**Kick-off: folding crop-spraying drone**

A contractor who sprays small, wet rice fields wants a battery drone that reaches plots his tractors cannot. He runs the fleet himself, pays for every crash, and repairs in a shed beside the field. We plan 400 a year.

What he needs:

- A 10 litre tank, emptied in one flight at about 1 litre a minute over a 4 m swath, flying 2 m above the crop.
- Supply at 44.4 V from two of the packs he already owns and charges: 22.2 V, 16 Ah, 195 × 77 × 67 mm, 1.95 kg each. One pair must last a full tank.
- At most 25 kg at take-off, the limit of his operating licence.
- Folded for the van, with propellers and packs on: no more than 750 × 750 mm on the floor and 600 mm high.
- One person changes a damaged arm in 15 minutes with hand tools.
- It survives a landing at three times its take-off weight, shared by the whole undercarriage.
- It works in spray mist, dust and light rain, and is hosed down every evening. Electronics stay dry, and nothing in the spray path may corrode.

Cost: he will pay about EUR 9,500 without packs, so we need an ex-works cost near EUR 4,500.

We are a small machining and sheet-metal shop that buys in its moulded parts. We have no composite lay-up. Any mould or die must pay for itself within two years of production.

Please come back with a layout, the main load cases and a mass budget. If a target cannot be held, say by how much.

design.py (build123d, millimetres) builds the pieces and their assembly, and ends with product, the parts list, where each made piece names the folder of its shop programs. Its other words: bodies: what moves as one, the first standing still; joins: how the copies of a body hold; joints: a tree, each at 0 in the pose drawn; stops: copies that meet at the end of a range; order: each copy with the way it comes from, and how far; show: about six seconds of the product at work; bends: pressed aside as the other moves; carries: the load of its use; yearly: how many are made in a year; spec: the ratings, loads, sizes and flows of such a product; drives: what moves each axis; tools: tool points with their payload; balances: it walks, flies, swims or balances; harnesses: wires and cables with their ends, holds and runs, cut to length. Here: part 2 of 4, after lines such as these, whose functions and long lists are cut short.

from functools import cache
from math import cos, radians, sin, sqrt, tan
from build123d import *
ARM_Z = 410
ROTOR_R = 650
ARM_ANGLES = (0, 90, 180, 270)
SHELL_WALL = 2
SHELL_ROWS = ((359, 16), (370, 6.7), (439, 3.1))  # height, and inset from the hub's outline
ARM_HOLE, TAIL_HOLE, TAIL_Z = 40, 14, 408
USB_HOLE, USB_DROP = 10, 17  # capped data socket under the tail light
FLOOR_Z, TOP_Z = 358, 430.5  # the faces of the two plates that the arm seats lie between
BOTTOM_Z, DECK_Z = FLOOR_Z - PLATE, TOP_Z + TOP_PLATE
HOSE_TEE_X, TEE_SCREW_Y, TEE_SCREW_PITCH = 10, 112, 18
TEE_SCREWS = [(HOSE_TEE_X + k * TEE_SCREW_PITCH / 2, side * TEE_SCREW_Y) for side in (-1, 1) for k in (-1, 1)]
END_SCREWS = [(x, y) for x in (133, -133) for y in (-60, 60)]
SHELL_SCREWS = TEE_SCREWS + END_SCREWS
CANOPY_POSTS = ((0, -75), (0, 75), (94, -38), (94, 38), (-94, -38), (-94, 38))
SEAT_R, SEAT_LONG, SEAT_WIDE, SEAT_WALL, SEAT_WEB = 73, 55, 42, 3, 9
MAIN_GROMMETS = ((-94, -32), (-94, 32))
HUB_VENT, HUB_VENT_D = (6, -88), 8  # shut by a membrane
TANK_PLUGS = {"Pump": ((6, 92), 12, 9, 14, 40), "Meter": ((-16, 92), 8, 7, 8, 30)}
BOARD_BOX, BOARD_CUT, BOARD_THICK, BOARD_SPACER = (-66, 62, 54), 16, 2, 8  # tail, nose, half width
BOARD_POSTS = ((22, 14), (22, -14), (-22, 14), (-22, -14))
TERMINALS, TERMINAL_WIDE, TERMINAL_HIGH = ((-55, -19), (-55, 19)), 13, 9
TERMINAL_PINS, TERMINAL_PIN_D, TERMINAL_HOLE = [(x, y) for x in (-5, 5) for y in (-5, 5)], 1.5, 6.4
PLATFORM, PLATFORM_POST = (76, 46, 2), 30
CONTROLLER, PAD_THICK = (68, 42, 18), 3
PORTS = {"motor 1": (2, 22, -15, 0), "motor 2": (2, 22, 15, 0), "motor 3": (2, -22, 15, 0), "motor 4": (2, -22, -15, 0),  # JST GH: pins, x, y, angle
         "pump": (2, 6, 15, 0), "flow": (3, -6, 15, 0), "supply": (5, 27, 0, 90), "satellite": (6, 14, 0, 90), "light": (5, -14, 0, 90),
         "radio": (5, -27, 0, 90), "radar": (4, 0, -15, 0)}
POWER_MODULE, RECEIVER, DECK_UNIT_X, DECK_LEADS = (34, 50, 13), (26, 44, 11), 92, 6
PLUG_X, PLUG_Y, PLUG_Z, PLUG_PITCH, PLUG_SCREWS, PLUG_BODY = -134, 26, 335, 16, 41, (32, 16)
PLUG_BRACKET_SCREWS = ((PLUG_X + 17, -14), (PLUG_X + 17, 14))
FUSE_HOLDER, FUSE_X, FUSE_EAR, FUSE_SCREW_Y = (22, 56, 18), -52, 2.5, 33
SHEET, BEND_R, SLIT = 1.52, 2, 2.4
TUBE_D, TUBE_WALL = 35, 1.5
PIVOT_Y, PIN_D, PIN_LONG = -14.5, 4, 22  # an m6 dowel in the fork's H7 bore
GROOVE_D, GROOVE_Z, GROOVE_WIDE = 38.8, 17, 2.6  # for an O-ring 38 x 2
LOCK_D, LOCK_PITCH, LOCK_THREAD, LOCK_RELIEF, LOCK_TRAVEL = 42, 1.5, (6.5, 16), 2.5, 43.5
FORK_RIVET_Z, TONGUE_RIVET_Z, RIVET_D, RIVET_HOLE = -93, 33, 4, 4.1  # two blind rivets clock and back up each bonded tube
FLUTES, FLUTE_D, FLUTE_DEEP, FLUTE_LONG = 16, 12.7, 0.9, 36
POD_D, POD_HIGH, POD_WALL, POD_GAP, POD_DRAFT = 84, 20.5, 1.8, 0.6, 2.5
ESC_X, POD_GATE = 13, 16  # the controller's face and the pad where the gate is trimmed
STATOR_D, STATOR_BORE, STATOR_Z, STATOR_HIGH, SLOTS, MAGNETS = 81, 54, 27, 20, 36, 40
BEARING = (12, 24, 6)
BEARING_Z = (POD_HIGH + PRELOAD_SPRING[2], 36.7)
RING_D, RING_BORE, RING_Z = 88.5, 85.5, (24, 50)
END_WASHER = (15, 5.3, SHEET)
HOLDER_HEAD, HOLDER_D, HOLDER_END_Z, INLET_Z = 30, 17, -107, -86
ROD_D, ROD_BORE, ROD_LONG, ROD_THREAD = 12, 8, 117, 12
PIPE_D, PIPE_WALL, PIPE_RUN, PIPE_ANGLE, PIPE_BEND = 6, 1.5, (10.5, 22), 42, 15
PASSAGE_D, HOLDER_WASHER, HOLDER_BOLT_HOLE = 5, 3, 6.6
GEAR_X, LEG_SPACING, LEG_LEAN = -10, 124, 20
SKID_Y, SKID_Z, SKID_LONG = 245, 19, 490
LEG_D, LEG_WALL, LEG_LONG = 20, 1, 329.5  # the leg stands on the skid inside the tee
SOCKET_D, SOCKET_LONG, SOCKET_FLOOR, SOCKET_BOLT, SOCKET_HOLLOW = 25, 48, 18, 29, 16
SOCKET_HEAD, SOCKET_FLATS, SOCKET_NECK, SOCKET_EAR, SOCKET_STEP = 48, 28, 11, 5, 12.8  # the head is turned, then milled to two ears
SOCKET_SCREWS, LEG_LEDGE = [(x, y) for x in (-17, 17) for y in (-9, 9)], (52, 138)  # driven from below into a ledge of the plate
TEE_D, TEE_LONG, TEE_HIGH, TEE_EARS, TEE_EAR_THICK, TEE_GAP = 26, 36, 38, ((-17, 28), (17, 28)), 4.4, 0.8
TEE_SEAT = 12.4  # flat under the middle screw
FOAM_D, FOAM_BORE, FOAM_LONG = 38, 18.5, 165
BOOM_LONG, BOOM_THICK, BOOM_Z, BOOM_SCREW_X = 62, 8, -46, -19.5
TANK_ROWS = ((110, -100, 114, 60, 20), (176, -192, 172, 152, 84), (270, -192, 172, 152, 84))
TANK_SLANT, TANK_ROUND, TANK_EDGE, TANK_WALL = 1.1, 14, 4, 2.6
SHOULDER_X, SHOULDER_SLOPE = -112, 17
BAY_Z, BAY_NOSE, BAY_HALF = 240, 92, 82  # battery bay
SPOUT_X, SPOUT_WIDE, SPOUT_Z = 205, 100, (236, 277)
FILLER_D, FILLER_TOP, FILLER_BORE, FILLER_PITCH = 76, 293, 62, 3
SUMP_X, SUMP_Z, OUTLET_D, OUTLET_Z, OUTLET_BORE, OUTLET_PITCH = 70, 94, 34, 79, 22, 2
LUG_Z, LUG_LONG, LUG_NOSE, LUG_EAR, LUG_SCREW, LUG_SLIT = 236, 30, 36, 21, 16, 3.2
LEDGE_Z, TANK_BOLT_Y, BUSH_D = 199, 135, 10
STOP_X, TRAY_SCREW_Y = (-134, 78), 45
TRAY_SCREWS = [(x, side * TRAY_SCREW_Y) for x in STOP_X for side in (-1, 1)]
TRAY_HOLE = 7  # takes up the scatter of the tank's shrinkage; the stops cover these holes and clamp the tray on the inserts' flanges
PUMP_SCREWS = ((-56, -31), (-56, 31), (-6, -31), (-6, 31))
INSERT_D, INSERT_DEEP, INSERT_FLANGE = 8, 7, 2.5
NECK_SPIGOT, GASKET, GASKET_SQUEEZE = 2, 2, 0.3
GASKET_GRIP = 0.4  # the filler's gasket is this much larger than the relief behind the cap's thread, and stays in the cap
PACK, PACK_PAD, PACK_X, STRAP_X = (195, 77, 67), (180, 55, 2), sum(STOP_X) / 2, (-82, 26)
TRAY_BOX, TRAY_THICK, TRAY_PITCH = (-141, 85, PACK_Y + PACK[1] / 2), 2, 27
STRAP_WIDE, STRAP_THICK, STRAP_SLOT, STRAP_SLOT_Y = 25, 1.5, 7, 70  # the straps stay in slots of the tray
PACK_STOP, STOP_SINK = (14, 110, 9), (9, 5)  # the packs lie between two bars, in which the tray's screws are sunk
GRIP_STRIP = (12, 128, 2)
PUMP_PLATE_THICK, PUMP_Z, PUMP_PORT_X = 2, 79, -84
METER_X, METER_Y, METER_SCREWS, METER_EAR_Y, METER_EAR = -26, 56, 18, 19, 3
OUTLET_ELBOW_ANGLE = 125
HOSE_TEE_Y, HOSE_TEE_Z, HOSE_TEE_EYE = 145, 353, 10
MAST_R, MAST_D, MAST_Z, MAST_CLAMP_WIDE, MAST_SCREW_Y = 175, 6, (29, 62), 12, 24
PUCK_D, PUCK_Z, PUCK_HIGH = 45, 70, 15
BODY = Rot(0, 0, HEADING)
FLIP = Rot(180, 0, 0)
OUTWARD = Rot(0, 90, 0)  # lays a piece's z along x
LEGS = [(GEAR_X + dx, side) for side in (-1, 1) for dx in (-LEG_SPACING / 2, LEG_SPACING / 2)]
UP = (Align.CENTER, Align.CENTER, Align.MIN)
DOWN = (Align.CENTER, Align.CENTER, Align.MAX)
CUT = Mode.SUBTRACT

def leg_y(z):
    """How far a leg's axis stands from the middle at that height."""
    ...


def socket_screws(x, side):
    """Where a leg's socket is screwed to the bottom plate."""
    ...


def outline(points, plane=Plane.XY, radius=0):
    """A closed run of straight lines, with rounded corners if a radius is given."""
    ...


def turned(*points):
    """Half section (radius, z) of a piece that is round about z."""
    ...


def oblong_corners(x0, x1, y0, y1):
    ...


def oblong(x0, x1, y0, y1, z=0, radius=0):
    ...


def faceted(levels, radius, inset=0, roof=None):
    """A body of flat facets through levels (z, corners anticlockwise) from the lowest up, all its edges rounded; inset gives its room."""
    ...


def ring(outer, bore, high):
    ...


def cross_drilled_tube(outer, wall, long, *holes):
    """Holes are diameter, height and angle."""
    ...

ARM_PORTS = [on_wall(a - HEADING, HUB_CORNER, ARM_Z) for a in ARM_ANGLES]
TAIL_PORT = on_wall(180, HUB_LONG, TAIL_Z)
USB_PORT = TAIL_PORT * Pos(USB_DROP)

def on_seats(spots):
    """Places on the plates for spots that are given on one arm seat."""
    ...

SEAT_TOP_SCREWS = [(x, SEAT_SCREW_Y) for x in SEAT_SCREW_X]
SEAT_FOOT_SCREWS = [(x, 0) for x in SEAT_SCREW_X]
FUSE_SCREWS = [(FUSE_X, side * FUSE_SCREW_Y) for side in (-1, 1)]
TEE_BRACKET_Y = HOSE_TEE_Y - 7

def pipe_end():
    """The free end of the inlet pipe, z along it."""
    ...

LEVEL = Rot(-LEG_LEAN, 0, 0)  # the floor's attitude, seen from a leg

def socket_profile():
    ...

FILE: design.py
def make_leg_socket():
    bore, hollow, profile = LEG_D / 2 + 0.05, SOCKET_HOLLOW / 2, socket_profile()
    with BuildPart() as part:
        revolve(turned(*profile, (hollow, profile[-1][1]), (hollow, -SOCKET_FLOOR), (bore, -SOCKET_FLOOR), (bore, -SOCKET_LONG + 0.5),
                       (bore + 0.5, -SOCKET_LONG)), Axis.Z)
        Box(2 * SOCKET_HEAD, SOCKET_FLATS, 3 * SOCKET_LONG, mode=Mode.INTERSECT)
        split(bisect_by=Plane(LEVEL), keep=Keep.BOTTOM)
        with Locations(*[LEVEL * Pos(side * (SOCKET_STEP + SOCKET_D / 2), 0, -SOCKET_EAR) for side in (-1, 1)]):
            Box(SOCKET_D, SOCKET_HEAD, SOCKET_FLOOR, align=DOWN, mode=CUT)
        with Locations(*[LEVEL * Pos(x, y) for x, y in SOCKET_SCREWS]):
            Hole(2.15)
        with Locations(Pos(0, 0, -SOCKET_BOLT) * OUTWARD):
            Cylinder(1.55, SOCKET_HEAD, mode=CUT)
    return part.part


def make_leg():
    return cross_drilled_tube(LEG_D, LEG_WALL, LEG_LONG, (3.1, LEG_LONG + SOCKET_FLOOR - SOCKET_BOLT, 0))


def make_skid():
    return cross_drilled_tube(LEG_D, LEG_WALL, SKID_LONG, *[(3.1, (SKID_LONG + k * LEG_SPACING) / 2, 90) for k in (-1, 1)])


def make_tee_half():
    """x along the skid, y up the leg."""
    foot, outer = TEE_GAP / 2, TEE_D / 2
    with BuildPart() as part:
        with BuildPart():
            Cylinder(outer, TEE_LONG, rotation=(0, 90, 0))
            extrude(oblong(-TEE_LONG / 2, TEE_LONG / 2, -TEE_D, TEE_D), TEE_D, taper=1.5, mode=Mode.INTERSECT)
        with BuildPart():
            Cylinder(outer - 0.2, TEE_HIGH, rotation=(-90, 0, 0), align=UP)
            extrude(oblong(-TEE_D, TEE_D, -TEE_D, TEE_HIGH), TEE_D, taper=1.5, mode=Mode.INTERSECT)
        with BuildSketch():
            with Locations((0, TEE_EARS[0][1])):
                SlotCenterToCenter(2 * TEE_EARS[1][0], 10)
        extrude(amount=TEE_EAR_THICK, taper=2)
        with Locations((0, 0, TEE_SEAT)):
            Cone(4.6, 5.4, 1, align=UP, mode=CUT)
        split(bisect_by=Plane.XY.offset(foot), keep=Keep.TOP)
        Cylinder(LEG_D / 2, 2 * TEE_LONG, rotation=(0, 90, 0), mode=CUT)
        Cylinder(LEG_D / 2, 2 * TEE_HIGH, rotation=(-90, 0, 0), align=UP, mode=CUT)
        with Locations((0, 0), *TEE_EARS):
            Hole(1.7)
    return part.part


def make_skid_sleeve():
    return ring(FOAM_D, FOAM_BORE, FOAM_LONG)


def make_skid_cap():
    """Its plug grips the skid's bore with two barbs."""
    plug = LEG_D / 2 - LEG_WALL + 0.15
    barbs = [p for z in (-3, -7) for p in ((plug, z), (plug + 0.35, z - 0.5), (plug, z - 3))]
    with BuildPart() as part:
        revolve(turned((0, 5), (FOAM_D / 2 - 1, 5), (FOAM_D / 2 - 0.5, 0), (plug, 0), *barbs, (plug - 1, -14), (plug - 3, -14), (plug - 3.5, 1), (0, 1)), Axis.Z)
        fillet(part.edges().filter_by(GeomType.CIRCLE).sort_by(Axis.Z)[-1], 3)
    return part.part


def lug_section():
    with BuildSketch() as section:
        Circle(LEG_D / 2 + 2.5)
        add(oblong(-5.5, 5.5, -LUG_NOSE, 0))
        add(oblong(-5, 5, 0, LUG_EAR))
        fillet(section.vertices().filter_by(lambda v: abs(v.Y) > 1), 1.5)
        Circle(LEG_D / 2, mode=CUT)
    return section.sketch


LUG_BOLT = LEVEL * Pos(0, TANK_BOLT_Y - leg_y(LUG_Z))
LUG_PINCH = Pos(0, LUG_SCREW, LUG_LONG / 2 - LUG_SCREW * tan(radians(LEG_LEAN))) * OUTWARD


def make_tank_lug():
    with BuildPart() as part:
        extrude(lug_section(), 2 * LUG_LONG, both=True)
        extrude(oblong(-LUG_SLIT / 2, LUG_SLIT / 2, 0, LUG_EAR), 2 * LUG_LONG, both=True, mode=CUT)
        split(bisect_by=Plane(LEVEL), keep=Keep.TOP)
        split(bisect_by=Plane(Pos(0, 0, LUG_LONG) * LEVEL), keep=Keep.BOTTOM)
        with Locations(LUG_BOLT):
            Hole(3, 14)
            Hole(2.5, 17)
        with Locations(LUG_PINCH):
            Hole(1.7, 6)
    return part.part


def boom_outline():
    with BuildSketch() as plan:
        Circle(SOCKET_D / 2 + 3)
        add(oblong(BOOM_SCREW_X - 4.5, BOOM_LONG, -4.5, 4.5))
        with Locations((BOOM_LONG, 0)):
            Circle(7)
        fillet(plan.vertices().filter_by(lambda v: abs(v.Y) > 1), 2)
    return plan.sketch


def make_aerial_boom():
    with BuildPart() as part:
        with BuildSketch():
            add(boom_outline())
            Circle(SOCKET_D / 2, mode=CUT)
            add(oblong(BOOM_SCREW_X - 5, 0, -SLIT / 2, SLIT / 2), mode=CUT)
            with Locations((BOOM_LONG, 0)):
                Circle(3.25, mode=CUT)
        extrude(amount=BOOM_THICK)
        with Locations(Pos(BOOM_SCREW_X, 0, BOOM_THICK / 2) * Rot(90, 0, 0)):
            Hole(1.7, 6)
    return part.part


# ---------------------------------------------------------------- satellite mast

def mast_clamp_outline():
    with BuildSketch() as plan:
        Circle(TUBE_D / 2 + 2)
        add(oblong(-MAST_Z[0], 0, -5.5, 5.5))
        add(oblong(-4.5, 4.5, 0, MAST_SCREW_Y + 4.5))
        fillet(plan.vertices().filter_by(lambda v: v.X < 10), 2.2)
    return plan.sketch


def make_mast_clamp():
    """z along the arm, -x up."""
    with BuildPart() as part:
        with BuildSketch():
            add(mast_clamp_outline())
            Circle(TUBE_D / 2, mode=CUT)
            add(oblong(-SLIT / 2, SLIT / 2, 0, MAST_SCREW_Y + 5), mode=CUT)
        extrude(amount=MAST_CLAMP_WIDE)
        with Locations(Pos(0, MAST_SCREW_Y, MAST_CLAMP_WIDE / 2) * OUTWARD):
            Hole(1.7, 6)
        with Locations(Pos(0, 0, MAST_CLAMP_WIDE / 2) * OUTWARD):
            Cylinder(MAST_D / 2, MAST_Z[0], align=DOWN, mode=CUT)
    return part.part


MAST_THREAD = 8
MAST_LONG = MAST_Z[1] - MAST_Z[0] + 2 * MAST_THREAD - 1


def make_mast():
    with BuildPart() as part:
        Cylinder(MAST_D / 2, MAST_LONG, align=UP)
        chamfer(part.edges().filter_by(GeomType.CIRCLE), 0.6)
    return part.part


def mast_seat_profile():
    return [(4.5, 0), (5, 5), (14, 6.5), (14, PUCK_Z - MAST_Z[1])]


def make_mast_seat():
    with BuildPart() as part:
        revolve(turned((MAST_D / 2, 0), *mast_seat_profile(), (MAST_D / 2, PUCK_Z - MAST_Z[1])), Axis.Z)
    return part.part


# ---------------------------------------------------------------- tank

TANK_FLOOR = TANK_ROWS[0][0]
TANK_BOLTS = [(x, side * TANK_BOLT_Y) for x, side in LEGS]


def tank_level(z, tail, nose, half, cut):
    left = [(nose, half - cut), (nose - cut * TANK_SLANT, half), (tail + cut * TANK_SLANT, half), (tail, half - cut)]
    return z, left + [(x, -y) for x, y in reversed(left)]


def tank_bay(inset=0):
    return faceted([(z, oblong_corners(-230, BAY_NOSE + k, -BAY_HALF - k, BAY_HALF + k)) for z, k in ((BAY_Z, 0), (BAY_Z + 60, 4))], 4, -inset)


@cache
def tank_body(inset=0):
    """The tank as it leaves its mould, or its room."""
    half, (low, high) = SPOUT_WIDE / 2 - inset, SPOUT_Z
    with BuildPart() as part:
        add(faceted([tank_level(*row) for row in TANK_ROWS], TANK_ROUND, inset, Plane(Pos(SHOULDER_X, 0, TANK_ROWS[-1][0]) * Rot(0, -SHOULDER_SLOPE, 0))))
        add(tank_bay(inset), mode=CUT)
        fillet(part.edges(Select.NEW), TANK_EDGE - inset)
        with BuildPart() as spout:
            with BuildSketch(Plane.XY.offset(low + inset)):
                with Locations((SPOUT_X - 25, 0)):
                    SlotCenterToCenter(50, 2 * half)
            extrude(amount=high - low - 2 * inset)
            fillet(spout.edges().filter_by(Plane.XY), 9 - inset)
        fillet(part.edges(Select.NEW), 2 + inset)
        add(faceted([(z, oblong_corners(SUMP_X - k, SUMP_X + k, -k, k)) for z, k in ((SUMP_Z, 24), (TANK_FLOOR + 24, 50))], 6, inset))
        for back, rows in ((115, ((LUG_Z, 0), (LUG_Z + 70, 4))), (119, ((LEDGE_Z - 80, 4), (LEDGE_Z, 0)))):  # pockets over and under each bolt
            pocket = faceted([(z, oblong_corners(-16 - k, 16 + k, back - k, 180)) for z, k in rows], 4, -inset)
            with Locations(*[Pos(x, 0) * Rot(0, 0, 90 - 90 * side) for x, side in LEGS]):
                add(pocket, mode=CUT)
            fillet(part.edges(Select.NEW), TANK_EDGE - inset)
        with Locations(*[(x, y, LEDGE_Z - 5) for x, y in TANK_BOLTS]):
            Cylinder(BUSH_D / 2 + 0.5 + inset, LUG_Z - LEDGE_Z + 10, align=UP, mode=CUT)
        with BuildPart(mode=CUT) as pins:
            with Locations(*[(x, y, BAY_Z) for x, y in TRAY_SCREWS], *[(x, y, TANK_FLOOR) for x, y in PUMP_SCREWS]):
                Cylinder(INSERT_D / 2 + inset, 2 * (INSERT_DEEP + inset))
            if inset:
                fillet(pins.edges().filter_by(GeomType.CIRCLE), inset)
    return part.part


def make_tank():
    with BuildPart() as part:
        add(tank_body())
        add(tank_body(TANK_WALL), mode=CUT)
        with Locations((SPOUT_X, 0, SPOUT_Z[1])):
            Cylinder(FILLER_BORE / 2 + NECK_SPIGOT, 10, mode=CUT)
        with Locations((SUMP_X, 0, SUMP_Z)):
            Cylinder(OUTLET_BORE / 2 + NECK_SPIGOT, 10, mode=CUT)
    return part.part


FILLER_NECK, OUTLET_NECK = (FILLER_D, FILLER_BORE, FILLER_TOP - SPOUT_Z[1]), (OUTLET_D, OUTLET_BORE, SUMP_Z - OUTLET_Z)


def neck_profile(d, bore, high):
    spigot = bore / 2 + NECK_SPIGOT
    return [(d / 2 - 1, high), (d / 2, high - 1), (d / 2, 0), (spigot, 0), (spigot, -TANK_WALL)]


def threaded_neck(d, bore, high):
    """Spin-welded into the tank; z = 0 lies on the tank's skin."""
    with BuildPart() as part:
        revolve(turned((bore / 2, high), *neck_profile(d, bore, high), (bore / 2, -TANK_WALL)), Axis.Z)
    return part.part


def make_filler_neck():
    return threaded_neck(*FILLER_NECK)


def make_outlet_neck():
    return threaded_neck(*OUTLET_NECK)


BUSH_FLANGE = (22, 2)


def make_tank_bush():
    flange, thick = BUSH_FLANGE
    with BuildPart() as part:
        Cylinder(flange / 2, thick, align=DOWN)
        Cylinder(BUSH_D / 2, LUG_Z - LEDGE_Z, align=UP)
        chamfer(part.edges().filter_by(GeomType.CIRCLE).sort_by(Axis.Z)[-1], 0.4)
        Hole(3.3)
    return part.part


CAP_DEEP, CAP_WALL, CAP_RIBS, CAP_RELIEF, BREATHER_D = 15, 3, 18, (76.6, 4.15), 8


def make_filler_cap():
    """z = 0 is the face that presses the gasket."""
    thread = FILLER_D / 2
    with BuildPart() as part:
        revolve(turned((0, CAP_WALL), (thread + CAP_WALL, CAP_WALL), (thread + CAP_WALL + 0.4, 2.5 - CAP_DEEP), (thread + 8.9, 2.5 - CAP_DEEP),
                       (thread + 9, -CAP_DEEP), (0, -CAP_DEEP)), Axis.Z)
        fillet(part.edges().filter_by(GeomType.CIRCLE).sort_by(Axis.Z)[-1], 1.5)
        with BuildSketch(Plane.XY.offset(2 - CAP_DEEP)):
            with PolarLocations(thread + 4.5, CAP_RIBS):
                SlotOverall(7.5, 3)
        extrude(amount=CAP_DEEP - 1, taper=1.5)
        Cylinder(thread, CAP_DEEP, align=DOWN, mode=CUT)
        Cylinder(CAP_RELIEF[0] / 2, CAP_RELIEF[1], align=DOWN, mode=CUT)
        Hole(BREATHER_D / 2)
    return part.part


def make_filler_gasket():
    return ring(CAP_RELIEF[0] + GASKET_GRIP, FILLER_BORE, GASKET)


G_QUARTER = (13.157, 1.337)  # G1/4 pipe thread
OUTLET_CAP = (46, 13, 9)  # across, depth of the thread, floor
OUTLET_FLUTES, OUTLET_FLUTE_R = 8, (OUTLET_CAP[0] + FLUTE_D) / 2 - 2.5  # a grip for a wet glove
OUTLET_RELIEF, STRAINER_D, STRAINER_SEAT = (34.6, 3.15), 16, (20, 2)


def make_outlet_cap():
    """z = 0 is the face that presses the gasket; the gasket keeps the strainer's flange in the recess under it."""
    (outer, deep, floor), (recess, sunk) = OUTLET_CAP, STRAINER_SEAT
    with BuildPart() as part:
        revolve(turned((G_QUARTER[0] / 2, -floor), (outer / 2 - 4, -floor), (outer / 2, 4 - floor), (outer / 2, deep), (OUTLET_D / 2, deep), (OUTLET_D / 2, 0),
                       (recess / 2, 0), (recess / 2, -sunk), (G_QUARTER[0] / 2, -sunk)), Axis.Z)
        Cylinder(OUTLET_RELIEF[0] / 2, OUTLET_RELIEF[1], align=UP, mode=CUT)
        with PolarLocations(OUTLET_FLUTE_R, OUTLET_FLUTES):
            Hole(FLUTE_D / 2)
    return part.part


def make_outlet_gasket():
    return ring(OUTLET_D - 0.5, STRAINER_D, GASKET)


def make_battery_tray():
    tail, nose, half = TRAY_BOX
    with BuildPart() as part:
        with BuildSketch():
            add(oblong(tail, nose, -half, half, radius=10))
            with Locations((PACK_X, 0)):
                with GridLocations(TRAY_PITCH, STRAP_SLOT_Y, 7, 2):
                    SlotOverall(48, 14, rotation=90, mode=CUT)
            with Locations(*[(x, side * STRAP_SLOT_Y) for x in STRAP_X for side in (-1, 1)]):
                SlotCenterToCenter(STRAP_WIDE + 1, STRAP_SLOT, mode=CUT)
            with Locations(*TRAY_SCREWS):
                Circle(TRAY_HOLE / 2, mode=CUT)
        extrude(amount=TRAY_THICK)
    return part.part


def make_pack_stop():
    wide, long, high = PACK_STOP
    with BuildPart() as part:
        with BuildSketch():
            RectangleRounded(wide, long, 4)
        extrude(amount=high)
        with Locations(*[(0, side * TRAY_SCREW_Y, high) for side in (-1, 1)]):
            CounterBoreHole(2.5, STOP_SINK[0] / 2, STOP_SINK[1])
    return part.part


METER_SPOTS = [(METER_X + k * METER_SCREWS / 2, METER_Y + METER_EAR_Y) for k in (-1, 1)]


def make_pump_plate():
    edge = METER_Y + METER_EAR_Y + 6
    with BuildPart() as part:
        with BuildSketch():
            add(outline([(-104, -40), (14, -40), (14, 40), (METER_X + 15, edge), (METER_X - 15, edge), (METER_X - 34, 40), (-104, 40)], radius=6))
            with Locations((-45, 0)):
                SlotOverall(90, 30, mode=CUT)
            with Locations(*PUMP_SCREWS):
                Circle(2.5, mode=CUT)
            with Locations(*METER_SPOTS):
                Circle(1.7, mode=CUT)
        extrude(amount=PUMP_PLATE_THICK)
    return part.part


# ---------------------------------------------------------------- bought parts

HEADS = {"ISO4762": {3: (5.5, 3, 2.5), 4: (7, 4, 3), 5: (8.5, 5, 4), 6: (10, 6, 5)},  # across, high, key
         "ISO7380": {3: (5.7, 1.65, 2), 4: (7.6, 2.2, 2.5), 5: (9.5, 2.75, 3), 6: (10.5, 3.3, 4)}}
LOCK_NUTS = {3: (5.5, 2.4, 4)}  # across flats, hexagon, overall


def hexagon(across, z=0):
    with BuildSketch(Plane.XY.offset(z)) as sketch:
        RegularPolygon(across / 2, 6, major_radius=False)
    return sketch.sketch


def make_screw(standard, d, long):
    head, high, key = HEADS[standard][d]
    r = head / 2
    crown = {"ISO4762": [(d / 2, 0), (r, 0), (r, 0.9 * high), (0.9 * r, high)],
             "ISO7380": [(d / 2, 0), (r, 0), (r, 0.15 * high), (0.9 * r, 0.42 * high), (0.7 * r, 0.77 * high), (0.47 * r, high)]}[standard]
    with BuildPart() as part:
        revolve(turned((0, -long), (0.38 * d, -long), (d / 2, 0.12 * d - long), *crown, (0, high)), Axis.Z)
        extrude(hexagon(key, high), -0.55 * high, mode=CUT)
    return part.part


RIVET_GRIP = 2 * TUBE_WALL + 0.3  # two walls and the curve of the bore


def make_blind_rivet(grip):
    """As set, with its closed end drawn into a bulb."""
    r = RIVET_D / 2
    with BuildPart() as part:
        revolve(turned((0, 1.3), (r, 1.3), (2 * r, 0.4), (2 * r, 0), (r, 0), (r, -grip), (1.5 * r, -grip), (1.5 * r, -grip - 1.2), (r, -grip - 2),
                       (r - 0.5, -grip - 3.2), (0, -grip - 3.2)), Axis.Z)
        Cylinder(r / 2, 2, align=UP, mode=CUT)
    return part.part


def make_lock_nut(d):
    across, high, overall = LOCK_NUTS[d]
    with BuildPart() as part:
        extrude(hexagon(across), high)
        with Locations((0, 0, high)):
            Cone(0.47 * across, 0.4 * across, overall - high, align=UP)
        Hole(d / 2)
    return part.part


def make_spacer(long, stud=0):
    with BuildPart() as part:
        extrude(hexagon(5.5), long)
        if stud:
            Cylinder(1.5, stud, align=DOWN)
            with Locations((0, 0, long)):
                Hole(1.5, 8)
        else:
            Hole(1.5)
    return part.part


def make_grommet(across, bore, wall):
    hole = across / 2
    with BuildPart() as part:
        revolve(turned((bore / 2, 0), (bore / 2 + 1, 1.5), (hole + 1, 1.5), (hole + 1.5, 0), (hole, 0), (hole, -wall), (hole + 1, -wall),
                       (hole, -wall - 1.5), (bore / 2 + 1, -wall - 1.5), (bore / 2, -wall)), Axis.Z)
    return part.part


def make_hinge_pin():
    with BuildPart() as part:
        Cylinder((PIN_D + 0.01) / 2, PIN_LONG, align=UP)
        chamfer(part.edges().filter_by(GeomType.CIRCLE), 0.4)
    return part.part


def make_hinge_o_ring():
    with BuildPart() as part:
        Torus(GROOVE_D / 2 + 1, 1)
    return part.part


TOOTH, COIL_RADII, COIL_END = 2.2, (30, 38.4), 2.3


def make_stator():
    with BuildPart() as part:
        with BuildSketch(Plane.XY.offset(STATOR_Z)):
            Circle(STATOR_D / 2)
            Circle(STATOR_D / 2 - 1.6, mode=CUT)
            with PolarLocations(STATOR_D / 2, SLOTS, 180 / SLOTS):
                Rectangle(6, 1.6, mode=CUT)
            Circle(STATOR_BORE / 2 + 2.6)
            with PolarLocations(sum(COIL_RADII) / 2, SLOTS):
                Rectangle(11, TOOTH)
            Circle(STATOR_BORE / 2, mode=CUT)
        extrude(amount=STATOR_HIGH)
    return part.part


def make_winding():
    inner, outer = COIL_RADII
    with BuildPart() as coil:
        with BuildSketch(Plane.YZ.offset(inner)):
            with Locations((0, STATOR_Z + STATOR_HIGH / 2)):
                Rectangle(4.9, STATOR_HIGH + 2 * COIL_END)
                chamfer(vertices(), 1.2)
                Rectangle(TOOTH, STATOR_HIGH, mode=CUT)
        extrude(amount=outer - inner)
    with BuildPart() as part:
        with Locations((0, 0, STATOR_Z - COIL_END - 0.6)):
            add(ring(2 * inner + 2.4, 2 * inner + 0.6, 1))
        with PolarLocations(0, SLOTS):
            add(coil.part)
    return part.part


def make_magnet_ring():
    with BuildPart() as part:
        with Locations((0, 0, RING_Z[0])):
            add(ring(RING_D, RING_BORE, RING_Z[1] - RING_Z[0]))
        with BuildSketch(Plane.XY.offset(STATOR_Z)):
            with PolarLocations(STATOR_D / 2 + 1.65, MAGNETS):
                Rectangle(2.5, 5.4)
        extrude(amount=STATOR_HIGH)
    return part.part


def make_speed_controller():
    """Potted under a heat spreader, with two capacitors beneath."""
    floor = POD_HIGH - POD_WALL
    with BuildPart() as part:
        with BuildSketch(Plane.XY.offset(floor)):
            Circle(POD_D / 2 - 4.5)
            add(oblong(ESC_X, POD_D, -28, 28), mode=Mode.INTERSECT)
        extrude(amount=-floor - 9)
        with Locations((ESC_X + 8, -12, -10), (ESC_X + 8, 12, -10)):
            Cylinder(5, 20, rotation=(90, 0, 0))
    return part.part


def make_case(long, wide, high):
    with BuildPart() as part:
        extrude(oblong(-long / 2, long / 2, -wide / 2, wide / 2, radius=3), high)
        chamfer(part.edges().group_by(Axis.Z)[-1], 1)
    return part.part


def gh_socket(pins):
    """The mouth of a JST GH socket, going in from z = 0."""
    with BuildPart() as part:
        Box(1.25 * pins + 1.5, 4.4, 3.2, align=DOWN)
    return part.part


def make_flight_controller():
    long, wide, high = CONTROLLER
    with BuildPart() as part:
        add(make_case(long, wide, high))
        for pins, x, y, angle in PORTS.values():
            with Locations(Pos(x, y, high) * Rot(0, 0, angle)):
                add(gh_socket(pins), mode=CUT)
        with Locations((0, -wide / 2, high / 2)):
            Box(8.4, 13, 2.6, mode=CUT)  # USB-C
    return part.part


def make_receiver():
    with BuildPart() as part:
        add(make_case(*RECEIVER))
        with Locations(Pos(RECEIVER[0] / 2, 0, DECK_LEADS) * OUTWARD * Rot(0, 0, 90)):
            add(gh_socket(PORTS["radio"][0]), mode=CUT)
    return part.part


def push_socket(long, tube, root):
    """One leg of a push-fit fitting, with its release collar."""
    r = tube / 2 + 3
    with BuildPart() as part:
        revolve(turned((0, 0), (root, 0), (root, long - 13), (r, long - 11), (r, long - 3.5), (r - 2, long - 3.5), (r - 2, long - 1.8),
                       (r - 0.3, long - 1.8), (r - 0.3, long), (0, long)), Axis.Z)
    return part.part


def push_fitting(*legs, eyes=()):
    """Legs are direction, length, size of the tube and depth of its socket."""
    root = min(leg[2] for leg in legs) / 2 + 1
    bore = min(root - 2, 4)
    with BuildPart() as part:
        Box(2 * root + 3, 2 * root + 3, 2 * root + 3)
        fillet(part.edges(), 1.4)
        for way, long, tube, _ in legs:
            with Locations(Plane((0, 0, 0), z_dir=way)):
                add(push_socket(long, tube, root))
        for eye in eyes:
            with Locations(Vector(eye) * 0.65):
                Box(4, 2, 4)
            with Locations(Pos(eye) * Rot(90, 0, 0)):
                Cylinder(2.9, 14)
                Cylinder(1.6, 14, mode=CUT)
        for way, long, tube, deep in legs:
            with Locations(Plane((0, 0, 0), z_dir=way).offset(long)):
                Cylinder(tube / 2, deep, align=DOWN, mode=CUT)
                Cylinder(bore, long, align=DOWN, mode=CUT)
        Box(2 * bore + 1, 2 * bore + 1, 2 * bore + 1, mode=CUT)
    return part.part


TEE_LEG, ELBOW_LEG, UNION_LEG, STEM_LEG, ELBOW_DROP, PUSH_IN = 21, 23, 18, 27, 17, 10


def make_hose_tee():
    eyes = [(side * HOSE_TEE_EYE, 0, -HOSE_TEE_EYE) for side in (-1, 1)]
    return push_fitting(*[(way, TEE_LEG, 8, PUSH_IN) for way in ((1, 0, 0), (-1, 0, 0), (0, 0, -1))], eyes=eyes)


def make_pump_tee():
    return push_fitting(((1, 0, 0), TEE_LEG, 8, PUSH_IN), ((-1, 0, 0), TEE_LEG, 8, PUSH_IN), ((0, 1, 0), STEM_LEG, 12, PUSH_IN))


def make_pump_elbow():
    return push_fitting(((1, 0, 0), ELBOW_LEG, 12, PUSH_IN), ((0, -1, 0), STEM_LEG, 12, PUSH_IN))


def make_hose_union():
    return push_fitting(((0, 0, 1), UNION_LEG, 8, PUSH_IN), ((0, 0, -1), UNION_LEG, PIPE_D, 11))


def make_outlet_elbow():
    with BuildPart() as part:
        with Locations((0, 0, -ELBOW_DROP)):
            add(push_fitting(((1, 0, 0), ELBOW_LEG, 12, PUSH_IN)))
        Cylinder(6.8, ELBOW_DROP - 7, align=DOWN)
        extrude(hexagon(17), -6)
        Cylinder(G_QUARTER[0] / 2, 6.5, align=UP)
        with Locations((0, 0, -ELBOW_DROP)):
            Cylinder(4, 30, align=UP, mode=CUT)
    return part.part


def make_tank_strainer():
    body, flange, thick = STRAINER_D / 2, STRAINER_SEAT[0] / 2 - 0.1, STRAINER_SEAT[1]
    with BuildPart() as part:
        revolve(turned((body - 1.2, 0), (flange, 0), (flange, thick), (body, thick), (body - 0.5, 24), (0, 24), (0, 23), (body - 1.5, 23)), Axis.Z)
        with Locations((0, 0, 13)):
            with PolarLocations(body - 1, 10):
                Box(4, 2, 16, mode=CUT)
    return part.part


def make_breather():
    stem, barb = BREATHER_D / 2 + 0.3, BREATHER_D / 2 + 0.8
    with BuildPart() as part:
        revolve(turned((0, 4), (6, 4), (8, 2.5), (8, 0), (stem, 0), (stem, -CAP_WALL), (barb, -CAP_WALL), (barb, -CAP_WALL - 0.6), (3, -CAP_WALL - 3),
                       (1, -CAP_WALL - 3), (1, 2), (0, 2)), Axis.Z)
        with Locations(Pos(0, 0, 1.6) * OUTWARD):
            Cylinder(0.6, 20, mode=CUT)
    return part.part


PUMP_FOOT_Z = TANK_FLOOR - INSERT_FLANGE - PUMP_PLATE_THICK
PUMP_ENDS = (-105, 18)


def make_pump_motor():
    """The eccentric's housing, the motor and its finned controller."""
    foot, (tail, nose) = PUMP_FOOT_Z - PUMP_Z, PUMP_ENDS
    with BuildPart() as part:
        with Locations(Pos(nose) * OUTWARD):
            Cylinder(22.5, 84, align=DOWN)
        with Locations(*[Pos(nose - 4 * k) * OUTWARD for k in (1, 2, 3)]):
            add(ring(50, 40, 1.6), mode=CUT)
        with BuildSketch(Plane.YZ.offset(tail + 31)):
            RectangleRounded(47, 47, 9)
        extrude(amount=12)
        extrude(oblong(-63, 1, -38, 38, foot - 3, 5), 3)
        extrude(oblong(-60, -2, -12, 12, foot - 9), 6)
        with Locations(*[(x, y, foot) for x, y in PUMP_SCREWS]):
            Hole(2.5, 4)
        for x, d, long in ((-52, 38, 48), (-72, 8.1, 76), (tail + 31, 24, 16)):
            with Locations(Pos(x) * OUTWARD):
                Cylinder(d / 2, long, align=UP, mode=CUT)
    return part.part


def make_pump_head():
    tail = PUMP_ENDS[0]
    with BuildPart() as part:
        for x, size, long in ((tail + 3, 50, 28), (tail, 30, 3)):
            with BuildSketch(Plane.YZ.offset(x)):
                RectangleRounded(size, size, 9)
            extrude(amount=long)
        with Locations(*[Pos(tail + 1, y, z) * OUTWARD for y in (-19, 19) for z in (-19, 19)]):
            Cylinder(2.7, 2, align=UP)
        with Locations(Pos(tail) * OUTWARD):  # spring cap of the bypass valve
            Cylinder(7, 6, align=DOWN)
        with Locations(Pos(PUMP_PORT_X) * Rot(90, 0, 0)):
            Cylinder(6, 76)
            Cylinder(3.5, 76, mode=CUT)
    return part.part


def make_pump_rotor():
    with BuildPart() as part:
        for x, y, d, long in ((-49, 0, 30, 42), (-71.9, 0, 8, 75.8), (-68, 1.5, 19, 7)):
            with Locations(Pos(x, y) * OUTWARD):
                Cylinder(d / 2, long, align=UP)
    return part.part


METER_LEG = 25


def make_flow_meter():
    top = PUMP_FOOT_Z - PUMP_Z
    with BuildPart() as part:
        for way in (90, -90):
            with Locations(Rot(0, way, 0)):
                add(push_socket(METER_LEG, 12, 7))
            with Locations(Rot(0, way, 0) * Pos(0, 0, METER_LEG)):
                Cylinder(6, PUSH_IN, align=DOWN, mode=CUT)
        with Locations((0, 0, top)):
            add(make_case(27, 28, top + 12), rotation=(180, 0, 0))
        extrude(oblong(-13.5, 13.5, 0, METER_EAR_Y + 4.5, top, 3), -METER_EAR)
        with Locations((0, METER_EAR_Y)), GridLocations(METER_SCREWS, 0, 2, 1):
            Hole(1.7)
        Cylinder(3.5, 2 * METER_LEG, rotation=(0, 90, 0), mode=CUT)
    return part.part


def make_nozzle_body():
    with BuildPart() as part:
        revolve(turned((0, 0), (8, 0), (10, -4), (10, -30), (8, -34), (8, -52), (0, -52)), Axis.Z)
        with Locations(Pos(0, 0, -19) * OUTWARD):
            Cylinder(8.5, 18, align=DOWN)
        Cylinder(ROD_D / 2, ROD_THREAD + 1, align=DOWN, mode=CUT)
        Hole(4.6)
    return part.part


def make_drip_valve():
    with BuildPart() as part:
        with Locations(Pos(-12, 0, -19) * OUTWARD):
            Cylinder(12.5, 14, align=DOWN)
            chamfer(part.edges().filter_by(GeomType.CIRCLE).sort_by(Axis.X)[0], 3)
            Cylinder(8.5, 6, align=DOWN, mode=CUT)
            with PolarLocations(13.5, 8):
                Cylinder(2.2, 14, align=DOWN, mode=CUT)
    return part.part


def make_nozzle_strainer():
    with BuildPart() as part:
        revolve(turned((0, -31), (3.8, -31), (3.8, -52), (7.5, -52), (7.5, -53), (3, -53), (3, -32), (0, -32)), Axis.Z)
        with Locations((0, 0, -42)):
            with PolarLocations(3.5, 4):
                Box(3, 1.5, 15, mode=CUT)
    return part.part


def make_nozzle_tip():
    with BuildPart() as part:
        revolve(turned((2.5, -53), (7.5, -53), (7.5, -56), (5, -56), (5, -64), (0.5, -64), (0.5, -61), (2.5, -59)), Axis.Z)
        extrude(outline([(-1, -64), (1, -64), (0, -62)], Plane.XZ), 6, both=True, mode=CUT)
    return part.part


def make_nozzle_cap():
    with BuildPart() as part:
        revolve(turned((0, -41), (10, -41), (12, -45), (12, -61), (0, -61)), Axis.Z)
        extrude(outline([(-15.5, -60), (15.5, -60), (15.5, -51), (11, -46), (-11, -46), (-15.5, -51)], Plane.XZ), 1.5, both=True)
        revolve(turned((0, -41), (8, -41), (8, -56), (5.1, -56), (5.1, -58), (9, -61), (0, -61)), Axis.Z, mode=CUT)
    return part.part


def make_tank_insert():
    with BuildPart() as part:
        Cylinder(6, INSERT_FLANGE, align=UP)
        Cylinder(INSERT_D / 2, INSERT_DEEP - 0.3, align=DOWN)
        Hole(2, INSERT_DEEP - 1.3)
    return part.part


def make_battery_pack():
    with BuildPart() as part:
        Box(*PACK, align=UP)
        fillet(part.edges(), 4)
    return part.part

def make_battery_strap():
    """Runs under the tray, up through its slots and round both packs; it closes at their left side."""
    half, slot, thick = TRAY_BOX[2], STRAP_SLOT_Y - STRAP_SLOT / 2, STRAP_THICK
    low = TRAY_THICK + GRIP_STRIP[2]
    high = low + PACK[2]
    with BuildPart() as part:
        with BuildSketch(Plane.YZ):
            add(oblong(-half - thick, half + thick, low - thick, high + thick, radius=2.5))
            add(oblong(-slot - thick, slot + thick, -thick, low, radius=1))
            add(oblong(half, half + 2 * thick, high - 42, high - 4))
            add(oblong(-half, half, low, high, radius=1), mode=CUT)
            add(oblong(-slot, slot, 0, high), mode=CUT)
        extrude(amount=STRAP_WIDE / 2, both=True)
    return part.part


SOCKET_NUT = 5


def plug_section(inset, z, radius):
    long, wide = (size / 2 - inset for size in PLUG_BODY)
    return oblong(-long, long, -wide, wide, z, radius)


def make_power_socket():
    """z points out of the panel; brass nuts are moulded into its ears."""
    with BuildPart() as part:
        extrude(plug_section(0, -12, 2.5), 12)
        with BuildSketch():
            RectangleRounded(PLUG_SCREWS + 8, PLUG_BODY[1] + 2, 3)
        extrude(amount=2.5)
        extrude(plug_section(1.5, -7.5, 1.5), 10, mode=CUT)
        with GridLocations(PLUG_SCREWS, 0, 2, 1):
            Cylinder(3.5, SOCKET_NUT, align=UP)
            Hole(1.5)
    return part.part


def make_main_fuse():
    """A holder with a lid that faces away from its ears."""
    wide, long, high = FUSE_HOLDER
    with BuildPart() as part:
        add(make_case(wide - 1, long - 1, high))
        with Locations((0, 0, high - 5)):
            add(make_case(wide, long, 5))
        with BuildSketch():
            SlotCenterToCenter(2 * FUSE_SCREW_Y, 10, rotation=90)
        extrude(amount=FUSE_EAR)
        with GridLocations(0, 2 * FUSE_SCREW_Y, 1, 2):
            Hole(1.7)
    return part.part


PLUG_GRIP = 20


def make_battery_plug():
    with BuildPart() as part:
        extrude(plug_section(1.5, -7, 1.5), 9.5)
        extrude(plug_section(0, 2.5, 2.5), PLUG_GRIP - 2.5)
        with Locations(*[(0, side * PLUG_BODY[1] / 2, z) for side in (-1, 1) for z in (8, 11, 14)]):
            Box(22, 1.2, 1.4, mode=CUT)
    return part.part


def make_power_terminal():
    """Its pins are soldered through the board, and take the screw's torque."""
    with BuildPart() as part:
        Box(TERMINAL_WIDE, TERMINAL_WIDE, TERMINAL_HIGH, align=UP)
        Hole(3)
        with Locations(*TERMINAL_PINS):
            Cylinder(TERMINAL_PIN_D / 2, BOARD_THICK + 1, align=DOWN)
    return part.part


ROUND_HEXAGON, ROUND_STUB = 4, 7


def make_round_socket(name):
    """z points out of the panel; an O-ring lies in its hexagon's back."""
    _, d, deep, stub, _ = TANK_PLUGS[name]
    with BuildPart() as part:
        Cylinder(stub / 2, ROUND_STUB, align=DOWN)
        extrude(hexagon(d + 5), ROUND_HEXAGON)
        with Locations((0, 0, ROUND_HEXAGON)):
            add(ring(d + 3, d, deep))
    return part.part


def make_round_plug(name):
    """z = 0 lies on the socket's mouth."""
    _, d, deep, _, long = TANK_PLUGS[name]
    r = d / 2
    with BuildPart() as part:
        revolve(turned((0, 1.5 - deep), (r, 1.5 - deep), (r, 0), (r + 1.5, 0), (r + 1.5, d), (r + 0.5, d), (r + 0.5, long - d), (r - 1.5, long), (0, long)), Axis.Z)
    return part.part


def make_tail_light():
    with BuildPart() as part:
        with Locations((0, 0, -SHELL_WALL)):
            Cylinder(TAIL_HOLE / 2 - 0.2, SHELL_WALL + 2.5, align=UP)
        fillet(part.edges().filter_by(GeomType.CIRCLE).sort_by(Axis.Z)[-1], 2)
        extrude(oblong(-13, USB_DROP + 7, -13, 13, -SHELL_WALL - 8, 3), 8)
        with Locations((USB_DROP, 0, -SHELL_WALL)):
            Box(2.6, 8.4, 6.5, align=DOWN, mode=CUT)  # USB-C
    return part.part


def make_port_cap():
    with BuildPart() as part:
        with Locations((0, 0, 0.5)):
            Cylinder(USB_HOLE / 2 + 0.3, SHELL_WALL + 0.3, align=DOWN)
            Box(1.2, 6, 1.5, align=UP)
    return part.part


def make_satellite_puck():
    with BuildPart() as part:
        Cylinder(PUCK_D / 2, PUCK_HIGH, align=UP)
        fillet(part.edges().filter_by(GeomType.CIRCLE).sort_by(Axis.Z)[-1], 9)
        fillet(part.edges().filter_by(GeomType.CIRCLE).sort_by(Axis.Z)[0], 3)
    return part.part


AERIAL_STUD = 14


def make_aerial():
    with BuildPart() as part:
        Cylinder(3, AERIAL_STUD, align=DOWN)
        Cylinder(4.5, 9, align=UP)
        with Locations(Pos(0, 0, 5) * OUTWARD):
            Cylinder(2.6, 13, align=UP)
        with Locations(Pos(13, 0, 5) * Rot(0, 162, 0)):
            Sphere(3.4)
            add(revolve(turned((0, 0), (2.3, 0), (2.3, 42), (5.5, 50), (5.5, 72), (3.5, 75), (0, 75)), Axis.Z, mode=Mode.PRIVATE))
    return part.part


def make_aerial_nut():
    with BuildPart() as part:
        extrude(hexagon(10), 3)
        Hole(3)
    return part.part


# ---------------------------------------------------------------- where each copy sits, and how it gets there
#
# Screws and studs without a lock nut, spring washer or rubber washer take threadlocker; only the motors' end screws list it

places, bodies, order, joins = {}, {"frame": []}, [], []
joints, stops, drives, bends = [], [], [], []
X, Y, Z = (1, 0, 0), (0, 1, 0), (0, 0, 1)
BACK, RIGHT, BELOW = (-1, 0, 0), (0, -1, 0), (0, 0, -1)


def point(frame, x=0, y=0, z=0):
    return [round(v, 3) for v in (frame * Pos(x, y, z)).position]


def heading(frame, way):
    return [round(v, 6) for v in ((frame * Pos(*way)).position - frame.position).normalized()]


def copy_of(name, at, body="frame"):
    places.setdefault(name, []).append(at)
    copy = f"{name}-{len(places[name])}"
    bodies.setdefault(body, []).append(copy)
    return copy


def fit(steps, name, *spots, way=Z, travel=30, body="frame"):
    """One step: copies of a piece come in along a way that is given in the piece's own frame."""
    copies = [copy_of(name, at, body) for at in spots]
    steps.append({"put": copies, "from": heading(spots[0], way), "travel": travel})
    return copies if len(copies) > 1 else copies[0]


def fit_unit(steps, parts, at, way=Z, travel=30):
    """One step: the parts (name, body) of a bought unit."""
    copies = [copy_of(name, at, body) for name, body in parts]
    steps.append({"put": copies, "from": heading(at, way), "travel": travel})
    return copies


def fit_group(steps, name, inner, way, travel):
    order.append({"group": name, "steps": inner})
    steps.append({"put": ["@" + name], "from": list(way), "travel": travel})


def at_body(spots, z, turn=Rot(0, 0, 0)):
    return [BODY * Pos(x, y, z) * turn for x, y in spots]


def leg_frame(x, side, z):
    return BODY * Pos(x, side * leg_y(z), z) * Rot(0, 0, 90 - 90 * side) * Rot(LEG_LEAN, 0, 0)


ARMS = [Pos(0, 0, ARM_Z) * Rot(0, 0, a) for a in ARM_ANGLES]
PODS = [arm * Pos(ROTOR_R) for arm in ARMS]
BOARD_TOP = FLOOR_Z + BOARD_SPACER + BOARD_THICK
CONTROLLER_Z = BOARD_TOP + PLATFORM_POST + PLATFORM[2] + PAD_THICK
SOCKETS = [BODY * Pos(PLUG_X, side * PLUG_Y, PLUG_Z) * Rot(0, -90, 0) * Rot(0, 0, 90) for side in (-1, 1)]
HOSE_TEES = [BODY * Pos(HOSE_TEE_X, side * HOSE_TEE_Y, HOSE_TEE_Z) for side in (-1, 1)]
BOOMS = [leg_frame(*LEGS[k], BOTTOM_Z) * Pos(0, 0, BOOM_Z) * Rot(0, 0, angle) for k, angle in ((1, 40), (2, 135))]
TRAY_Z = BAY_Z + INSERT_FLANGE
PACK_Z = TRAY_Z + TRAY_THICK + GRIP_STRIP[2]
ROUND_SOCKETS = {name: BODY * Pos(*spot, BOTTOM_Z) * FLIP for name, (spot, *_) in TANK_PLUGS.items()}
ROUND_PLUGS = {name: at * Pos(0, 0, ROUND_HEXAGON + TANK_PLUGS[name][2]) for name, at in ROUND_SOCKETS.items()}
OUTLET_FACE_Z = OUTLET_Z - GASKET + GASKET_SQUEEZE
OUTLET_ELBOW = BODY * Pos(SUMP_X, 0, OUTLET_FACE_Z - OUTLET_CAP[2]) * Rot(0, 0, OUTLET_ELBOW_ANGLE)
UNION = Pos(-PASSAGE_D / 2, 0, INLET_Z) * pipe_end() * Pos(0, 0, UNION_LEG - 11)
UNLOCKED, FILLER_OPEN = -360 * LOCK_TRAVEL / LOCK_PITCH, 360 * CAP_DEEP / FILLER_PITCH
STOWED = {}  # rotors turned across their arms, blades laid along them


def fit_hub():
    plate = fit(order, "Bottom plate", BODY * Pos(0, 0, BOTTOM_Z))
    joins.extend([grommet, plate, "snap"] for grommet in fit(order, "Plate grommet", *at_body(MAIN_GROMMETS, FLOOR_Z)))
    joins.append([fit(order, "Vent patch", BODY * Pos(*HUB_VENT, FLOOR_Z)), plate, "glue"])
    for name, at in ROUND_SOCKETS.items():
        fit(order, f"{name} socket", at)

    steps = []
    fit(steps, "Plug bracket", BODY * Pos(PLUG_X, 0, BOTTOM_Z))
    fit(steps, "Power socket", *SOCKETS)
    fit(steps, "Button M3x6", *[at * Pos(k * PLUG_SCREWS / 2, 0, -SHEET) * FLIP for at in SOCKETS for k in (-1, 1)])
    fit_group(order, "plug bracket", steps, BELOW, 40)
    fit(order, "Button M3x10", *at_body(PLUG_BRACKET_SCREWS, BOTTOM_Z - SHEET, FLIP), travel=11)
    fit(order, "Main fuse", BODY * Pos(FUSE_X, 0, BOTTOM_Z) * FLIP)
    fit(order, "Button M3x10", *at_body(FUSE_SCREWS, BOTTOM_Z - FUSE_EAR, FLIP))
    fit(order, "Lock nut M3", *at_body([*PLUG_BRACKET_SCREWS, *FUSE_SCREWS], FLOOR_Z))

    joins.append([fit(order, "Floor seal", BODY * Pos(0, 0, FLOOR_Z)), plate, "glue"])
    shell = fit(order, "Lower shell", BODY)
    for side, tee in zip((-1, 1), HOSE_TEES):
        steps, eyes = [], [tee * Pos(k * HOSE_TEE_EYE, 0, -HOSE_TEE_EYE) * Rot(-90 * side, 0, 0) for k in (-1, 1)]
        fit(steps, "Tee bracket", BODY * Pos(HOSE_TEE_X, side * TEE_BRACKET_Y, BOTTOM_Z) * Rot(0, 0, -90 * side))
        fit(steps, "Hose tee", tee, way=(0, side, 0))
        fit(steps, "Cap screw M3x22", *[at * Pos(0, 0, 7) for at in eyes])
        fit(steps, "Lock nut M3", *[at * Pos(0, 0, -7 - SHEET) * FLIP for at in eyes], travel=10)
        fit_group(order, "left tee" if side > 0 else "right tee", steps, heading(BODY, (0, side, -1)), 30)
    fit(order, "Button M3x12", *at_body(TEE_SCREWS, BOTTOM_Z - SHEET, FLIP))
    fit(order, "Button M3x10", *at_body(END_SCREWS, BOTTOM_Z, FLIP))
    fit(order, "Lock nut M3", *at_body(SHELL_SCREWS, SHELL_ROWS[0][0] + SHELL_WALL))
    for at in ARM_PORTS:
        joins.append([fit(order, "Arm seal", BODY * at), shell, "snap"])
    joins.append([fit(order, "Tail light", BODY * TAIL_PORT, way=BELOW, travel=15), shell, "glue"])
    joins.append([fit(order, "Port cap", BODY * USB_PORT), shell, "press"])

    for arm in ARMS:
        fit(order, "Arm seat", arm * Pos(SEAT_R), travel=90)
    fit(order, "Button M4x12", *[BODY * at * Pos(0, 0, BOTTOM_Z) * FLIP for at in on_seats(SEAT_FOOT_SCREWS)], travel=14)

    fit(order, "Board spacer", *at_body(BOARD_POSTS, FLOOR_Z), travel=90)
    fit(order, "Button M3x6", *at_body(BOARD_POSTS, BOTTOM_Z, FLIP))
    steps = []
    board = fit(steps, "Power board", BODY * Pos(0, 0, BOARD_TOP - BOARD_THICK))
    joins.extend([terminal, board, "solder"] for terminal in fit(steps, "Power terminal", *at_body(TERMINALS, BOARD_TOP)))
    fit_group(order, "power board", steps, Z, 90)
    fit(order, "Platform post", *at_body(BOARD_POSTS, BOARD_TOP), travel=90)
    fit(order, "Spring washer M6", *at_body(TERMINALS, BOARD_TOP + TERMINAL_HIGH + 1), travel=90)  # over the ring lugs
    fit(order, "Button M6x8", *at_body(TERMINALS, BOARD_TOP + TERMINAL_HIGH + 1.5), travel=90)
    platform = fit(order, "Platform", BODY * Pos(0, 0, BOARD_TOP + PLATFORM_POST), travel=60)
    fit(order, "Button M3x6", *at_body(BOARD_POSTS, CONTROLLER_Z - PAD_THICK), travel=60)
    pad = fit(order, "Damping pad", BODY * Pos(0, 0, CONTROLLER_Z - PAD_THICK), travel=60)
    joins.extend([[pad, platform, "glue"], [fit(order, "Flight controller", BODY * Pos(0, 0, CONTROLLER_Z), travel=60), pad, "glue"]])

    steps = []
    top = fit(steps, "Top plate", BODY * Pos(0, 0, TOP_Z))
    fit(steps, "Canopy post", *at_body(CANOPY_POSTS, DECK_Z))
    fit(steps, "Button M3x10", *at_body(CANOPY_POSTS, TOP_Z, FLIP))
    fit_group(order, "top plate", steps, Z, 30)
    fit(order, "Cap screw M4x8", *[BODY * at * Pos(0, 0, DECK_Z) for at in on_seats(SEAT_TOP_SCREWS)])
    for name, x in (("Power module", DECK_UNIT_X), ("Receiver", -DECK_UNIT_X)):
        joins.append([fit(order, name, BODY * Pos(x, 0, DECK_Z)), top, "glue"])


def fit_bolt(steps, screw, nut, at, grip, body="frame", travel=40):
    """A screw from +z and its lock nut, with the grip centred on the place."""
    fit(steps, screw, at * Pos(0, 0, grip / 2), body=body, travel=travel)
    fit(steps, nut, at * Pos(0, 0, -grip / 2) * FLIP, body=body, travel=12)


def fit_rivet(steps, name, at, inner, body="frame"):
    joins.append([fit(steps, name, at, body=body), inner, "stake"])


def fit_landing_gear():
    for x, side in LEGS:
        fit(order, "Leg socket", leg_frame(x, side, BOTTOM_Z), way=BELOW)
        fit(order, "Cap screw M4x8", *at_body(socket_screws(x, side), BOTTOM_Z - SOCKET_EAR, FLIP))
    for n, (boom, socket) in enumerate(zip(BOOMS, ("Leg socket-2", "Leg socket-3")), 1):
        steps = []
        joins.append([fit(steps, "Aerial boom", boom), socket, "clamp"])
        fit(steps, "Aerial", boom * Pos(BOOM_LONG, 0, BOOM_THICK), travel=16)
        fit(steps, "Aerial nut", boom * Pos(BOOM_LONG) * FLIP, travel=10)
        fit_bolt(steps, "Cap screw M3x14", "Lock nut M3", boom * Pos(BOOM_SCREW_X, 0, BOOM_THICK / 2) * Rot(90, 0, 0), 9)
        fit_group(order, f"aerial {n}", steps, heading(boom, BELOW), 30)
    for n, (x, side) in enumerate(LEGS, 1):
        steps, top, lug = [], leg_frame(x, side, BOTTOM_Z), leg_frame(x, side, LUG_Z)
        leg = fit(steps, "Leg", top * Pos(0, 0, -SOCKET_FLOOR - LEG_LONG))
        joins.append([fit(steps, "Tank lug", lug, travel=130), leg, "clamp"])
        away = Rot(0, 90 if (x - GEAR_X) * side > 0 else -90, 0)
        fit_bolt(steps, "Cap screw M3x16", "Lock nut M3", lug * Pos(LUG_PINCH.position) * away, 10)
        fit_group(order, f"leg {n}", steps, heading(top, BELOW), 50)
        fit_bolt(order, "Cap screw M3x30", "Lock nut M3", top * Pos(0, 0, -SOCKET_BOLT) * away, SOCKET_D, travel=31)
    for k, side in enumerate((-1, 1)):
        tees = [leg_frame(x, s, SKID_Z) * Rot(90, 0, 0) for x, s in LEGS if s == side]
        axis = leg_frame(GEAR_X, side, SKID_Z) * OUTWARD
        inner = fit(order, "Tee half", *tees)
        skid = fit(order, "Skid", axis * Pos(0, 0, -SKID_LONG / 2), way=Y)
        outer = fit(order, "Tee half", *[at * Rot(0, 180, 0) for at in tees])
        for n, at in enumerate(tees):
            joins.extend([half[n], f"Leg-{2 * k + n + 1}", "clamp"] for half in (inner, outer))
            fit_bolt(order, "Cap screw M3x30", "Lock nut M3", at * FLIP, 2 * TEE_SEAT)
            for ear in TEE_EARS:
                fit_bolt(order, "Cap screw M3x14", "Lock nut M3", at * Pos(*ear) * FLIP, 2 * TEE_EAR_THICK)
        for end in (axis, axis * FLIP):
            joins.append([fit(order, "Skid sleeve", end * Pos(0, 0, SKID_LONG / 2 - FOAM_LONG), travel=FOAM_LONG + 10), skid, "press"])
            joins.append([fit(order, "Skid cap", end * Pos(0, 0, SKID_LONG / 2)), skid, "press"])


def fit_motor(steps, n, pod, rotor):
    arm, spin = f"arm {n}", f"rotor {n}"
    base = fit(steps, "Motor base", pod, body=arm)
    stator, _ = fit_unit(steps, [("Stator", arm), ("Winding", arm)], pod)
    rings = [("Bearing outer ring", arm), ("Bearing inner ring", spin)]
    upper = fit_unit(steps, rings, pod * Pos(0, 0, BEARING_Z[1]), BELOW)
    fit(steps, "Shaft spacer", pod * Pos(0, 0, BEARING_Z[0] + BEARING[2]), way=BELOW, body=spin)
    fit_unit(steps, rings, pod * Pos(0, 0, BEARING_Z[0]), BELOW)
    inner = []
    bell = fit(inner, "Motor bell", rotor, body=spin)
    shaft = fit(inner, "Motor shaft", rotor, way=BELOW, body=spin)
    magnets = fit(inner, "Magnet ring", rotor, way=BELOW, travel=40, body=spin)
    fit_group(steps, f"bell {n}", inner, Z, 40)  # balanced as one to G6.3; the putty in its rim isn't drawn
    fit(steps, "End washer", rotor * Pos(0, 0, BEARING_Z[0]) * FLIP, body=spin)
    screw = fit(steps, "Button M5x10", rotor * Pos(0, 0, BEARING_Z[0] - END_WASHER[2]) * FLIP, body=spin)
    fit(steps, "Preload spring", pod * Pos(0, 0, POD_HIGH), way=BELOW, body=arm)
    joins.extend([[stator, base, "glue"], [magnets, bell, "glue"], [shaft, bell, "press"], [upper[0], base, "press"]])
    joins.append([screw, shaft, "glue"])  # the screw, which carries no torque, has threadlocker
    # 100 rpm/V gives 0.095 N m/A: 26 A without end, 53 A at the peak; 4440 rpm at 44.4 V
    drives.append({"joint": spin, "by": [stator, magnets], "rated": 2.5, "peak": 5, "speed": 26600})
